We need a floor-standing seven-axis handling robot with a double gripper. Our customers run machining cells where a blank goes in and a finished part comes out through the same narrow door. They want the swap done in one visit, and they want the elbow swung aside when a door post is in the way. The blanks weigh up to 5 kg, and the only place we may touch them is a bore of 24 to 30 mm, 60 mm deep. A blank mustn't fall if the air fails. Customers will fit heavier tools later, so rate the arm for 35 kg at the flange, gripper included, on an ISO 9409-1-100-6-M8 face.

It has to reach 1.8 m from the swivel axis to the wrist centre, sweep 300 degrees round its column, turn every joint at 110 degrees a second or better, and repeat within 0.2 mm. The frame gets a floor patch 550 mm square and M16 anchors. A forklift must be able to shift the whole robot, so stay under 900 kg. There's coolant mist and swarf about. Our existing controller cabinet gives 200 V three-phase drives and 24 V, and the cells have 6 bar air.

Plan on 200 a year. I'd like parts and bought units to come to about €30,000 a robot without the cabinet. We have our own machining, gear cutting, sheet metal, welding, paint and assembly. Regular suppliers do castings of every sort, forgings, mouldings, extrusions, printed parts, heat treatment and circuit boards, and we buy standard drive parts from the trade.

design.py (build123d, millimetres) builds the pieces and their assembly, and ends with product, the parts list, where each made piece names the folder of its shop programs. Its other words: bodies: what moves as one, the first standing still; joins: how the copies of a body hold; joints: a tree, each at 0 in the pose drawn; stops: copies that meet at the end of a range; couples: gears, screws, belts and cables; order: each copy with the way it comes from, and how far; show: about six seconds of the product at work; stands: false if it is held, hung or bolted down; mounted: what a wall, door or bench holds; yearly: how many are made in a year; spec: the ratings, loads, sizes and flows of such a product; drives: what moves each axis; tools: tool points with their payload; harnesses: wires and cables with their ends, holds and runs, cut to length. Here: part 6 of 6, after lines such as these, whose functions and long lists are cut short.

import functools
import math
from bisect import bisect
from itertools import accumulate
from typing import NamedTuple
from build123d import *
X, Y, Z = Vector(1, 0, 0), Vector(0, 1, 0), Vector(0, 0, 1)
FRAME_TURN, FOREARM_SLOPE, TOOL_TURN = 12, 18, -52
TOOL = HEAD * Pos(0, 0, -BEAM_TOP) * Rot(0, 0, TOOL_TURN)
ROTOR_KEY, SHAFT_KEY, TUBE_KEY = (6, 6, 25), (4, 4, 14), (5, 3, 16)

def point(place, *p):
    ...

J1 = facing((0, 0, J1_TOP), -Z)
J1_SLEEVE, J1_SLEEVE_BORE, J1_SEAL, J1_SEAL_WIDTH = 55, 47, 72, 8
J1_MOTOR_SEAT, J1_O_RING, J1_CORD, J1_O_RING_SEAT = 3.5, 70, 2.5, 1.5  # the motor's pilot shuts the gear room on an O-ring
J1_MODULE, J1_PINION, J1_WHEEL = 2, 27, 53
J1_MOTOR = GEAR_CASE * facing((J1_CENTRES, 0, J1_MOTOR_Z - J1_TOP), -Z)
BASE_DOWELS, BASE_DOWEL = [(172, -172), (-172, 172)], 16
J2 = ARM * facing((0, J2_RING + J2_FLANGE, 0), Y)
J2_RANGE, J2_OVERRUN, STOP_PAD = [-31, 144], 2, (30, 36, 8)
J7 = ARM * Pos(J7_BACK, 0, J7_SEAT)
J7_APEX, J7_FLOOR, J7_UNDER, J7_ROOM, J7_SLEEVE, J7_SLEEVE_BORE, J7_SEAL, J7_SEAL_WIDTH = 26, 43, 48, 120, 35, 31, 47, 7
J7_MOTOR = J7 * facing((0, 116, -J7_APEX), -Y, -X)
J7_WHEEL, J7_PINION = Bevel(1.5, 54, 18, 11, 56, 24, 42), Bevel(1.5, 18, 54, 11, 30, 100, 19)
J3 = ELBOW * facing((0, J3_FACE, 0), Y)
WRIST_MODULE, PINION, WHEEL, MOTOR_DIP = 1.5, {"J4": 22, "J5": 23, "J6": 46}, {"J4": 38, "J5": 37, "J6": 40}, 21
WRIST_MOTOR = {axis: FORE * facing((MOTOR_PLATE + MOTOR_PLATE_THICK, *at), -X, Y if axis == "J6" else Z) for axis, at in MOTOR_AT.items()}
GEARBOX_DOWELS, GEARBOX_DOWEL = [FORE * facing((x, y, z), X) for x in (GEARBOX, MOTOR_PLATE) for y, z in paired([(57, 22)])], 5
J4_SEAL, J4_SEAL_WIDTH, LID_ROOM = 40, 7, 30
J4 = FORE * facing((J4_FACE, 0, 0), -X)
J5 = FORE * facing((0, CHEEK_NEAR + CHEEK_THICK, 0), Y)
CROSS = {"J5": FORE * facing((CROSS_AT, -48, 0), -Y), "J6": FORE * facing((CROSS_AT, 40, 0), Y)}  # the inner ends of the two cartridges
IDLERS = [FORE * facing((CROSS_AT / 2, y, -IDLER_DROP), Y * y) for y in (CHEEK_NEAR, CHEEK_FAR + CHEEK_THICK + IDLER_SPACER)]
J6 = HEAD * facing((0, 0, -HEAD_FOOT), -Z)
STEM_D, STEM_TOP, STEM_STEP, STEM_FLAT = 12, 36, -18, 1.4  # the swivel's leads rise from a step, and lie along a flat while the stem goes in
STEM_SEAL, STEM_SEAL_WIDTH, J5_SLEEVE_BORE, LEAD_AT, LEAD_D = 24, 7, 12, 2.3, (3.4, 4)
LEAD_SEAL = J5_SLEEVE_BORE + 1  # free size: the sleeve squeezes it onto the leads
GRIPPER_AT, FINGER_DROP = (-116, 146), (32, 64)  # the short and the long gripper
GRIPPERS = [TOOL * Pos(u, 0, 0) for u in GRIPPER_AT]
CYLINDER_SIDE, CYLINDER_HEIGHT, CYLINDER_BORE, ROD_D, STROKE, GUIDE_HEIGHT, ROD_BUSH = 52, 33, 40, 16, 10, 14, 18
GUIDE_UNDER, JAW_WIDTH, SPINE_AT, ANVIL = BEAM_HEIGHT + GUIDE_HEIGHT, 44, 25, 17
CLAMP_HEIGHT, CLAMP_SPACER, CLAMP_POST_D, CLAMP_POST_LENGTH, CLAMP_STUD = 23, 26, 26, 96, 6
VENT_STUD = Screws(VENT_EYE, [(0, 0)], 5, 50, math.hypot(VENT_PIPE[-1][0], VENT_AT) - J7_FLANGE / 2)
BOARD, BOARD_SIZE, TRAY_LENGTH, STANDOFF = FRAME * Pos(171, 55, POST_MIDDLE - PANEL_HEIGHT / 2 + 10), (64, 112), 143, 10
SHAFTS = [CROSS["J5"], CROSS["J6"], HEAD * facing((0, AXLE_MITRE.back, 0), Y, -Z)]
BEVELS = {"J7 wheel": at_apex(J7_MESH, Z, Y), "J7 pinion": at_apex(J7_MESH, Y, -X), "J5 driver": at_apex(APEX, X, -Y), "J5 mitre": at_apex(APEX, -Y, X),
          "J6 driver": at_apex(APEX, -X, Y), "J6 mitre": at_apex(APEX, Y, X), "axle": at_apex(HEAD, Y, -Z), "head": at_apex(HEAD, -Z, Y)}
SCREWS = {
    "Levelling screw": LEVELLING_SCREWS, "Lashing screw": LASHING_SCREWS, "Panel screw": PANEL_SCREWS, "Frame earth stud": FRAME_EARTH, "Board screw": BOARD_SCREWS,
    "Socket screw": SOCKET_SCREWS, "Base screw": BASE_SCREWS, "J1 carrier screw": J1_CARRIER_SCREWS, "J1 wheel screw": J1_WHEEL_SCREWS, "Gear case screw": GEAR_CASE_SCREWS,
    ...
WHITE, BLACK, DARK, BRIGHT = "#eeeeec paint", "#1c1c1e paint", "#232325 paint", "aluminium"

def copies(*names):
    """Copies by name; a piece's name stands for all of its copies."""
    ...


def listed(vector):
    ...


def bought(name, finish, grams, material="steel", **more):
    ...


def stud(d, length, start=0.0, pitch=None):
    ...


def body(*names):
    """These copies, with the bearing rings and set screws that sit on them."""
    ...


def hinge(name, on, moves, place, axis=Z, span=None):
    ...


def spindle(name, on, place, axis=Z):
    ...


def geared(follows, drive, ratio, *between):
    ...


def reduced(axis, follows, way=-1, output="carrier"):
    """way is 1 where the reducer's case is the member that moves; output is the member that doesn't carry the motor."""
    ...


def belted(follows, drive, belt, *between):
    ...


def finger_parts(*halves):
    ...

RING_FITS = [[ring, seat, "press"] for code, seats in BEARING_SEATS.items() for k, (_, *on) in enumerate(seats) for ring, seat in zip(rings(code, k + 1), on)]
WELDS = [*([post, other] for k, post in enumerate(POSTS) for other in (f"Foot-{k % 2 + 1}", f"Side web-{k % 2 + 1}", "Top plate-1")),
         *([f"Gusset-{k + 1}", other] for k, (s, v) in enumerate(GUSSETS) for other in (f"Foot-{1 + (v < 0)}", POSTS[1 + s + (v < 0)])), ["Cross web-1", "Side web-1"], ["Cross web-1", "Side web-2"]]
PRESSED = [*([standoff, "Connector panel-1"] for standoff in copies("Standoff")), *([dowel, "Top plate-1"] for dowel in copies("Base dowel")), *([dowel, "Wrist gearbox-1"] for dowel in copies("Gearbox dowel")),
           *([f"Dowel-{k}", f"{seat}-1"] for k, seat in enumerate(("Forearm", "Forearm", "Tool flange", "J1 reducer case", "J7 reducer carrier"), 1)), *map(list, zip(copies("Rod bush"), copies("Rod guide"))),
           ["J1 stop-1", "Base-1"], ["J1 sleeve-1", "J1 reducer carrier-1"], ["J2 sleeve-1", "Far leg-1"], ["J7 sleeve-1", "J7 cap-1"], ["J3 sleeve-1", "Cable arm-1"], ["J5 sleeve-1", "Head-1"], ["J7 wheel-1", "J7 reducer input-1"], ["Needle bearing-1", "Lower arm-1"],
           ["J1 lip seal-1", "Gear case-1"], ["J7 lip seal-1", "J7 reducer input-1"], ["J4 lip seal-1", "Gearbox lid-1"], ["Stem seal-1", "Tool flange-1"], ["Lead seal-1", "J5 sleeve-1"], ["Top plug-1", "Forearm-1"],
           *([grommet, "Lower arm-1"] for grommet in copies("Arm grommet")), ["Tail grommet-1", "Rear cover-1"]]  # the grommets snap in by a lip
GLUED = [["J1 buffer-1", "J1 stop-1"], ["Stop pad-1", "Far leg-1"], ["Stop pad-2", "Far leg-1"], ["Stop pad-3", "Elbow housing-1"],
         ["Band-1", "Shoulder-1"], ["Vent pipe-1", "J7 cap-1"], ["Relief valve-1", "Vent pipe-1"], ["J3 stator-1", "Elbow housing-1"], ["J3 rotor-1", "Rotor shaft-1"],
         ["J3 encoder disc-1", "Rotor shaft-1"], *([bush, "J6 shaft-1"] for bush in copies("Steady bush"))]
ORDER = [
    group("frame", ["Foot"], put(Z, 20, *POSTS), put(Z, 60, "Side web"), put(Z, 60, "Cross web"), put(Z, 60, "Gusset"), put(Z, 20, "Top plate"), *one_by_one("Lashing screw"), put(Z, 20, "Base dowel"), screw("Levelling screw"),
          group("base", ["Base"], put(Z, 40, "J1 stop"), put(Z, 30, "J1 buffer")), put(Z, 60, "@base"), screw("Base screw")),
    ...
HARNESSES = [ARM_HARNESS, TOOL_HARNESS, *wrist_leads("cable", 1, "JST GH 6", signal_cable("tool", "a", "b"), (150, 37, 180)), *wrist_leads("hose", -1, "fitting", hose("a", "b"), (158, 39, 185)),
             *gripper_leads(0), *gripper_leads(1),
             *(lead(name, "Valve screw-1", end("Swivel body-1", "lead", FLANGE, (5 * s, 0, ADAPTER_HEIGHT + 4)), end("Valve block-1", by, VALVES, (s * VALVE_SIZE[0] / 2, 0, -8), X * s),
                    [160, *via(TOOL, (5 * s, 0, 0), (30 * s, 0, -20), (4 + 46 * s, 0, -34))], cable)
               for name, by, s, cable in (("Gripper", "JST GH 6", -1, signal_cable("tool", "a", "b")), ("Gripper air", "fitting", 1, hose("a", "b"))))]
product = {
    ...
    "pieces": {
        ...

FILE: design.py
        "Conduit clamp": bought("hinged conduit clamp 32, stud M6 x 6", BRIGHT, 55, "aluminium", threads=stud(CLAMP_STUD, CLAMP_STUD)), "Raised clamp": bought("hinged conduit clamp 32, stud M6 x 32", BRIGHT, 65, "aluminium", threads=stud(CLAMP_STUD, CLAMP_STUD + CLAMP_SPACER)),
        "J1 buffer": bought("polyurethane buffer sleeve 34 x 48 x 28, 90 Shore A", "black rubber", 30, "rubber"), "Top plug": bought("blanking plug 32", "black rubber", 6, "rubber"),
        "Relief valve": bought("pressure relief valve 0.2 bar, for 1/4 inch tube", "nickel", 3, "brass"), "Lead seal": bought(f"two-hole sealing insert {LEAD_SEAL}", "black rubber", 1, "rubber NBR"),
        "Arm grommet": bought("grommet 36 x 29", "black rubber", 9, "rubber"), "Tail grommet": bought("grommet 18 x 13", "black rubber", 2, "rubber"),
        **{name: bought("radial shaft seal DIN 3760 {} x {} x {} NBR".format(*sizes), "black rubber", grams, "rubber NBR") for name, grams, *sizes in
           (("J1 lip seal", 22, J1_SLEEVE, J1_SEAL, J1_SEAL_WIDTH), ("J7 lip seal", 9, J7_SLEEVE, J7_SEAL, J7_SEAL_WIDTH), ("J4 lip seal", 7, 30, J4_SEAL, J4_SEAL_WIDTH), ("Stem seal", 4, STEM_D, STEM_SEAL, STEM_SEAL_WIDTH))},
        "J1 O-ring": {"bought": f"ORING {J1_O_RING}x{J1_CORD}", "finish": "black rubber", "material": "rubber NBR"},
        "Vent eye": bought("eye bolt M5 x 50", "zinc steel", 20, threads=stud(VENT_STUD.size, VENT_STUD.length, 28)),
        "Tie post": bought("hexagon spacer M4 x 25", "zinc steel", 8, threads=stud(4, 4)), "Long tie post": bought("hexagon spacer M6 x 120", "zinc steel", 80, threads=stud(6, 6)),
        **{name: bought("parallel key DIN 6885 A {} x {} x {}".format(*key), "steel", grams) for name, key, grams in (("Key", ROTOR_KEY, 7), ("Shaft key", SHAFT_KEY, 2), ("Tube key", TUBE_KEY, 2))},
        "Standoff": {"bought": f"STANDOFF M3x{STANDOFF}"}, "Set screw": {"bought": "ISO4026 M4x5"},
        "Base dowel": {"bought": f"ISO2338 {BASE_DOWEL}x32"}, "Dowel": {"bought": "ISO2338 8x16"}, "Gearbox dowel": {"bought": f"ISO2338 {GEARBOX_DOWEL}x12"},
        # Cap screws are class 12.9; all screws in joints and on turning parts go in with thread locker, and covers on liquid gasket
        **{name: {"bought": f"{s.kind} M{s.size}x{s.length}", "finish": "zinc steel" if s.kind in ("ISO4017", "DIN7984") else "blackened steel"} for name, s in SCREWS.items()},
        "Base screw": bought("low-head cap screw DIN 7984 M16 x 30", "zinc steel", 72, threads=stud(16, 30))},
    "bodies": {
        "base": body("Base"),
        "shoulder": body("J1 reducer case", "Dowel-4", "Gear case", "Gear case screw", "J1 lip seal", "J1 O-ring", "Grease nipple-1", "Grease plug-7", "Tie bracket-1", "Tie screw-1", "Tie screw-2", "J1 motor", "J1 motor screw", "Shoulder", "Foot screw", "Foot plug",
                         "Shoulder cover", "Shoulder cover screw", "Band", "J2 motor", "J2 motor screw", "J2 reducer carrier", "J2 carrier screw",
                         "Far leg", "Far leg screw", "Far leg plug", "Stop pad-1", "Stop pad-2", "J2 sleeve", "Leg lid", "Leg lid screw", "Conduit gland-1", "Conduit gland-2"),
        "lower arm": body("J2 reducer case", "Lower arm", "J2 case screw", "Hub cap", "Hub cap screw", "Arm grommet", "Arm plug", "Back plug", "Side plug", "Tie post-3", "Tie post-4", "Arm cover", "Arm cover screw",
                          "Fitting plate", "Fitting screw", "Port plug", "Service plate", "Service screw", "J7 cap", "J7 cap screw", "J7 sleeve", "Vent eye", "Vent pipe", "Relief valve", "Grease plug-1", "Grease plug-2",
                          "J7 motor", "J7 motor screw", "Needle bearing", "Motor cap", "Motor cap screw", "J7 reducer case", "J7 case screw"),
        "elbow": body("J7 reducer carrier", "J7 carrier screw", "Dowel-5", "Tie bracket-2", "Tie screw-3", "Tie screw-4", "Elbow housing", "Ring plug", "J3 reducer case", "J3 ring screw", "J3 stator", "End shield", "Wave washer", "Stop pad-3", "Shield screw", "Earth stud",
                      "J3 brake", "Brake screw", "J3 encoder", "Encoder screw", "Elbow cover", "Elbow cover screw", "Cable arm", "J3 sleeve", "Tie post-1", "Cable arm screw", "Cable lid", "Cable lid screw"),
        "forearm": body("J3 reducer carrier", "Root drum", "Forearm", "J3 carrier screw", "Dowel-1", "Dowel-2", "J4 housing", "Wrist screw", "J4 reducer case", "J4 case screw", "Union stator", "Union screw",
                        "Motor plate", "Plate screw", "Long tie post", "Wrist motor", "J6 motor", "J4 motor screw", "J5 motor screw", "J6 motor screw",
                        "Wrist gearbox", "Gearbox lid", "Gearbox dowel", "Gearbox screw", "Gearbox plug", "J4 lip seal", "Grease nipple-2", "Top plug",
                        "Rear cover", "Rear cover screw", "Tail grommet", "Conduit elbow", "Clamp post", "Clamp post screw", "Conduit clamp-1", "Conduit clamp-2", "Clamp spacer", "Raised clamp"),
        "wrist": body("J4 reducer carrier", "Wrist body", "J4 carrier screw", "Union rotor", "Cartridge", "Cartridge screw", "J5 reducer case", "J5 ring screw", "Far cheek", "Cheek screw", "Cheek plug",
                      "Wrist belt", "Idler eccentric", "Idler spacer", "Near idler screw", "Far idler screw", "Far cover", "Far cover screw", "Side cover", "Side cover screw", "Grease plug-3", "Grease plug-4", "Tie post-2"),
        "head": body("J5 reducer carrier", "Head", "J5 carrier screw", "J5 sleeve", "Lead seal", "Grease plug-5", "Grease plug-6", "J6 reducer case", "J6 case screw", "Swivel stem", "Stem screw"),
        "tool": body("J6 reducer carrier", "Tool flange", "Flange screw", "Stem seal", "Bumper ring", "Bumper screw", "Dowel-3", "Tool adapter", "Adapter screw", "Swivel body", "Swivel screw", "Gripper neck", "Port washer", "Air fitting-2",
                     "Beam", "Beam screw", "Rest pad", "Rest pad screw", "Valve block", "Valve screw", "Silencer", "Cylinder", "Cylinder screw", "Rod guide", "Rod bush", "Short bracket", "Long bracket", "Bracket screw",
                     "Jaw sensor", "Sensor nut", *finger_parts(1, 3)),
        "short jaw": body("Piston-1", "Short jaw", "Jaw screw-1", *finger_parts(2)), "long jaw": body("Piston-2", "Long jaw", "Jaw screw-2", *finger_parts(4)),
        "J1 input": body("J1 reducer input", "J1 wheel", "J1 wheel screw"), "J1 rotor": body("J1 rotor", "J1 pinion"), "J2 rotor": body("J2 rotor", "J2 reducer input"),
        "J7 input": body("J7 reducer input", "J7 wheel", "J7 lip seal"), "J7 rotor": body("J7 rotor", "J7 pinion"),
        "J3 rotor": body("Rotor shaft", "J3 rotor", "Key", "J3 reducer input", "J3 brake disc", "J3 encoder disc"),
        "J4 input": body("J4 reducer input", "J4 tube", "J4 wheel", "Tube key-1"), "J4 rotor": body("Wrist rotor-1", "J4 pinion"),
        "J5 input": body("J5 reducer input", "Tube pulley"), "J5 cross": body("Cross shaft-1", "J5 mitre", "Shaft pulley-1", "Shaft key-1", "Shaft key-2", "Belt keeper-1", "Keeper screw-1"), "J5 idler": body("Idler roller-1"),
        "J5 line": body("J5 tube", "J5 driver", "J5 wheel", "Tube key-2"), "J5 rotor": body("Wrist rotor-2", "J5 pinion"),
        "J6 input": body("J6 reducer input", "Head mitre"), "J6 axle": body("Cross shaft-3", "Axle mitre", "Shaft pulley-3", "Shaft key-5", "Shaft key-6"), "J6 idler": body("Idler roller-2"),
        "J6 cross": body("Cross shaft-2", "J6 mitre", "Shaft pulley-2", "Shaft key-3", "Shaft key-4", "Belt keeper-2", "Keeper screw-2"),
        "J6 line": body("J6 shaft", "J6 driver", "J6 wheel", "Shaft key-7", "Steady bush", "Thrust washer"), "J6 rotor": body("J6 rotor", "J6 pinion")},
    "joins": [*([*pair, "weld"] for pair in WELDS), *([*pair, "press"] for pair in PRESSED), *([*pair, "glue"] for pair in GLUED), *(fit for fit in RING_FITS if fit[0] not in ("6801 inner ring-1", "6003 outer ring-1"))],  # these two rings slide on their seats
    # The ranges are those of the axes themselves. As on all such arms, the controller's interference zones keep other links and the tool apart:
    # J3 goes to 53 with J7 at 0, to 14 with the forearm turned over the J7 motor, and to 76 with it turned away from the lower arm;
    # J5 has its 125 each way with the bare flange, and 112 with this tool's bumper ring
    "joints": [
        hinge("J1", "base", "shoulder", J1, -Z, [FRAME_TURN - 165, FRAME_TURN + 165]), hinge("J2", "shoulder", "lower arm", J2, -Z, J2_RANGE), hinge("J7", "lower arm", "elbow", J7, Z, [-190, 190]),
        hinge("J3", "elbow", "forearm", J3, -Z, [-201, 85]), hinge("J4", "forearm", "wrist", J4, Z, [-360, 360]),
        hinge("J5", "wrist", "head", J5, -Z, [FOREARM_SLOPE - 90 - 125, FOREARM_SLOPE - 90 + 125]), hinge("J6", "head", "tool", J6, -Z, [-450 - TOOL_TURN, 450 - TOOL_TURN]),
        *({"name": name, "type": "slide", "on": "tool", "moves": name, "at": listed(place.position), "axis": [0, 0, 1], "range": [0, STROKE]} for name, place in zip(("short jaw", "long jaw"), GRIPPERS)),
        spindle("J1 input", "shoulder", J1, -Z), spindle("J1 rotor", "shoulder", J1_MOTOR, -Z), spindle("J2 rotor", "shoulder", J2, -Z),
        spindle("J7 input", "lower arm", J7), spindle("J7 rotor", "lower arm", J7_MOTOR, -Z), spindle("J3 rotor", "elbow", J3, -Z),
        spindle("J4 input", "forearm", J4), *(spindle(f"{axis} rotor", "forearm", WRIST_MOTOR[axis], way) for axis, way in zip(PINION, (Z, -Z, Z))),
        spindle("J5 input", "wrist", J5, -Z), spindle("J5 cross", "wrist", SHAFTS[0]), spindle("J5 line", "wrist", BEVELS["J5 driver"], -Z),
        spindle("J6 input", "head", J6), spindle("J6 axle", "head", SHAFTS[2]), spindle("J6 cross", "wrist", SHAFTS[1]), spindle("J6 line", "wrist", BEVELS["J6 driver"], -Z),
        *(spindle(f"{axis} idler", "wrist", place) for axis, place in zip(CROSS, IDLERS))],
    "stops": [{"joint": name, "at": at, "between": [f"Piston-{k}", f"Cylinder-{k}"]} for k, name in enumerate(("short jaw", "long jaw"), 1) for at in (0, STROKE)],

    "couples": [
        reduced("J1", "J1 input", 1), geared("J1 rotor", "J1 input", -J1_WHEEL / J1_PINION, "J1 pinion", "J1 wheel"), reduced("J2", "J2 rotor", 1, "case"),
        reduced("J7", "J7 input"), geared("J7 rotor", "J7 input", -J7_WHEEL.teeth / J7_PINION.teeth, "J7 pinion", "J7 wheel"), reduced("J3", "J3 rotor"), reduced("J4", "J4 input"),
        reduced("J5", "J5 input"), belted("J5 cross", "J5 input", "Wrist belt-1", "Shaft pulley-1", "Tube pulley"), geared("J5 line", "J5 cross", -1, "J5 driver", "J5 mitre"),
        reduced("J6", "J6 input"), geared("J6 axle", "J6 input", -1, "Axle mitre", "Head mitre"), belted("J6 cross", "J6 axle", "Wrist belt-2", "Shaft pulley-2", "Shaft pulley-3"), geared("J6 line", "J6 cross", -1, "J6 driver", "J6 mitre"),
        *(geared(f"{axis} rotor", line, -WHEEL[axis] / PINION[axis], f"{axis} pinion", f"{axis} wheel") for axis, line in zip(PINION, ("J4 input", "J5 line", "J6 line"))),
        *({**belted(f"{axis} idler", f"{axis} cross", f"Wrist belt-{k}", f"Idler roller-{k}", f"Shaft pulley-{k}"), "crossed": True} for k, axis in enumerate(CROSS, 1))],
    # Rated: the motor's rated torque x ratio x 0.85 on the arm, and the allowed load on the wrist; peak: the limit set for the reducer.
    # J6 turns with J4 as well as with J5, and the controller makes up for both. The fingers spread with 525 N at 5 bar when their valves are at rest, and the check valves keep them so if the air fails.
    "drives": [
        *({"joint": joint, "by": copies(case, rotor), "rated": rated, "peak": peak, "speed": speed, "brake": True, **({"with": past} if past else {})} for joint, case, rotor, rated, peak, speed, past in (
            ("J1", "J1 motor", "J1 rotor", 1250, 3000, 180, None), ("J2", "J2 motor", "J2 rotor", 3260, 7000, 175, None), ("J7", "J7 motor", "J7 rotor", 950, 2000, 130, None),
            ("J3", "J3 stator", "J3 rotor", 950, 2000, 180, None), ("J4", "Wrist motor-1", "Wrist rotor-1", 160, 400, 305, None),
            ("J5", "Wrist motor-2", "Wrist rotor-2", 160, 400, 305, "J4"), ("J6", "J6 motor", "J6 rotor", 90, 240, 420, "J5"))),
        *({"joint": name, "by": [f"Cylinder-{k}", f"Piston-{k}"], "rated": 525, "peak": 630, "speed": 100} for k, name in enumerate(("short jaw", "long jaw"), 1))],
    "tools": [{"on": "Beam-1", "at": listed(point(TOOL, 0, 0, -GUIDE_UNDER - FINGER_DROP[0])), "payload_kg": 35}],  # the rating includes the 11 kg tool, which is counted on top of it here
    "order": ORDER,
    "harnesses": HARNESSES,
    "show": [{"move": {"J1": -35, "J2": 38, "J3": -14, "J5": -24, "J6": 52}, "seconds": 1.3}, {"move": {"short jaw": STROKE, "long jaw": STROKE}, "seconds": 0.4},
             {"move": {"J1": 10, "J2": 6, "J3": -26, "J7": 35, "J4": 70, "J5": -50, "J6": 150}, "seconds": 1.4},
             {"move": {"J1": 70, "J2": 30, "J3": -10, "J7": 0, "J4": 0, "J5": -20, "J6": 232}, "seconds": 1.4}, {"move": {"short jaw": 0, "long jaw": 0}, "seconds": 0.4},
             {"move": {"J1": 0, "J2": 0, "J3": 0, "J5": 0, "J6": 0}, "seconds": 1.3}],
    "stands": False, "mounted": copies("Foot"),
    "spec": {"grams": 745000 + 40000, "volts": 200, "mates": [["Tool flange-1", "PCD 100"]]},
}
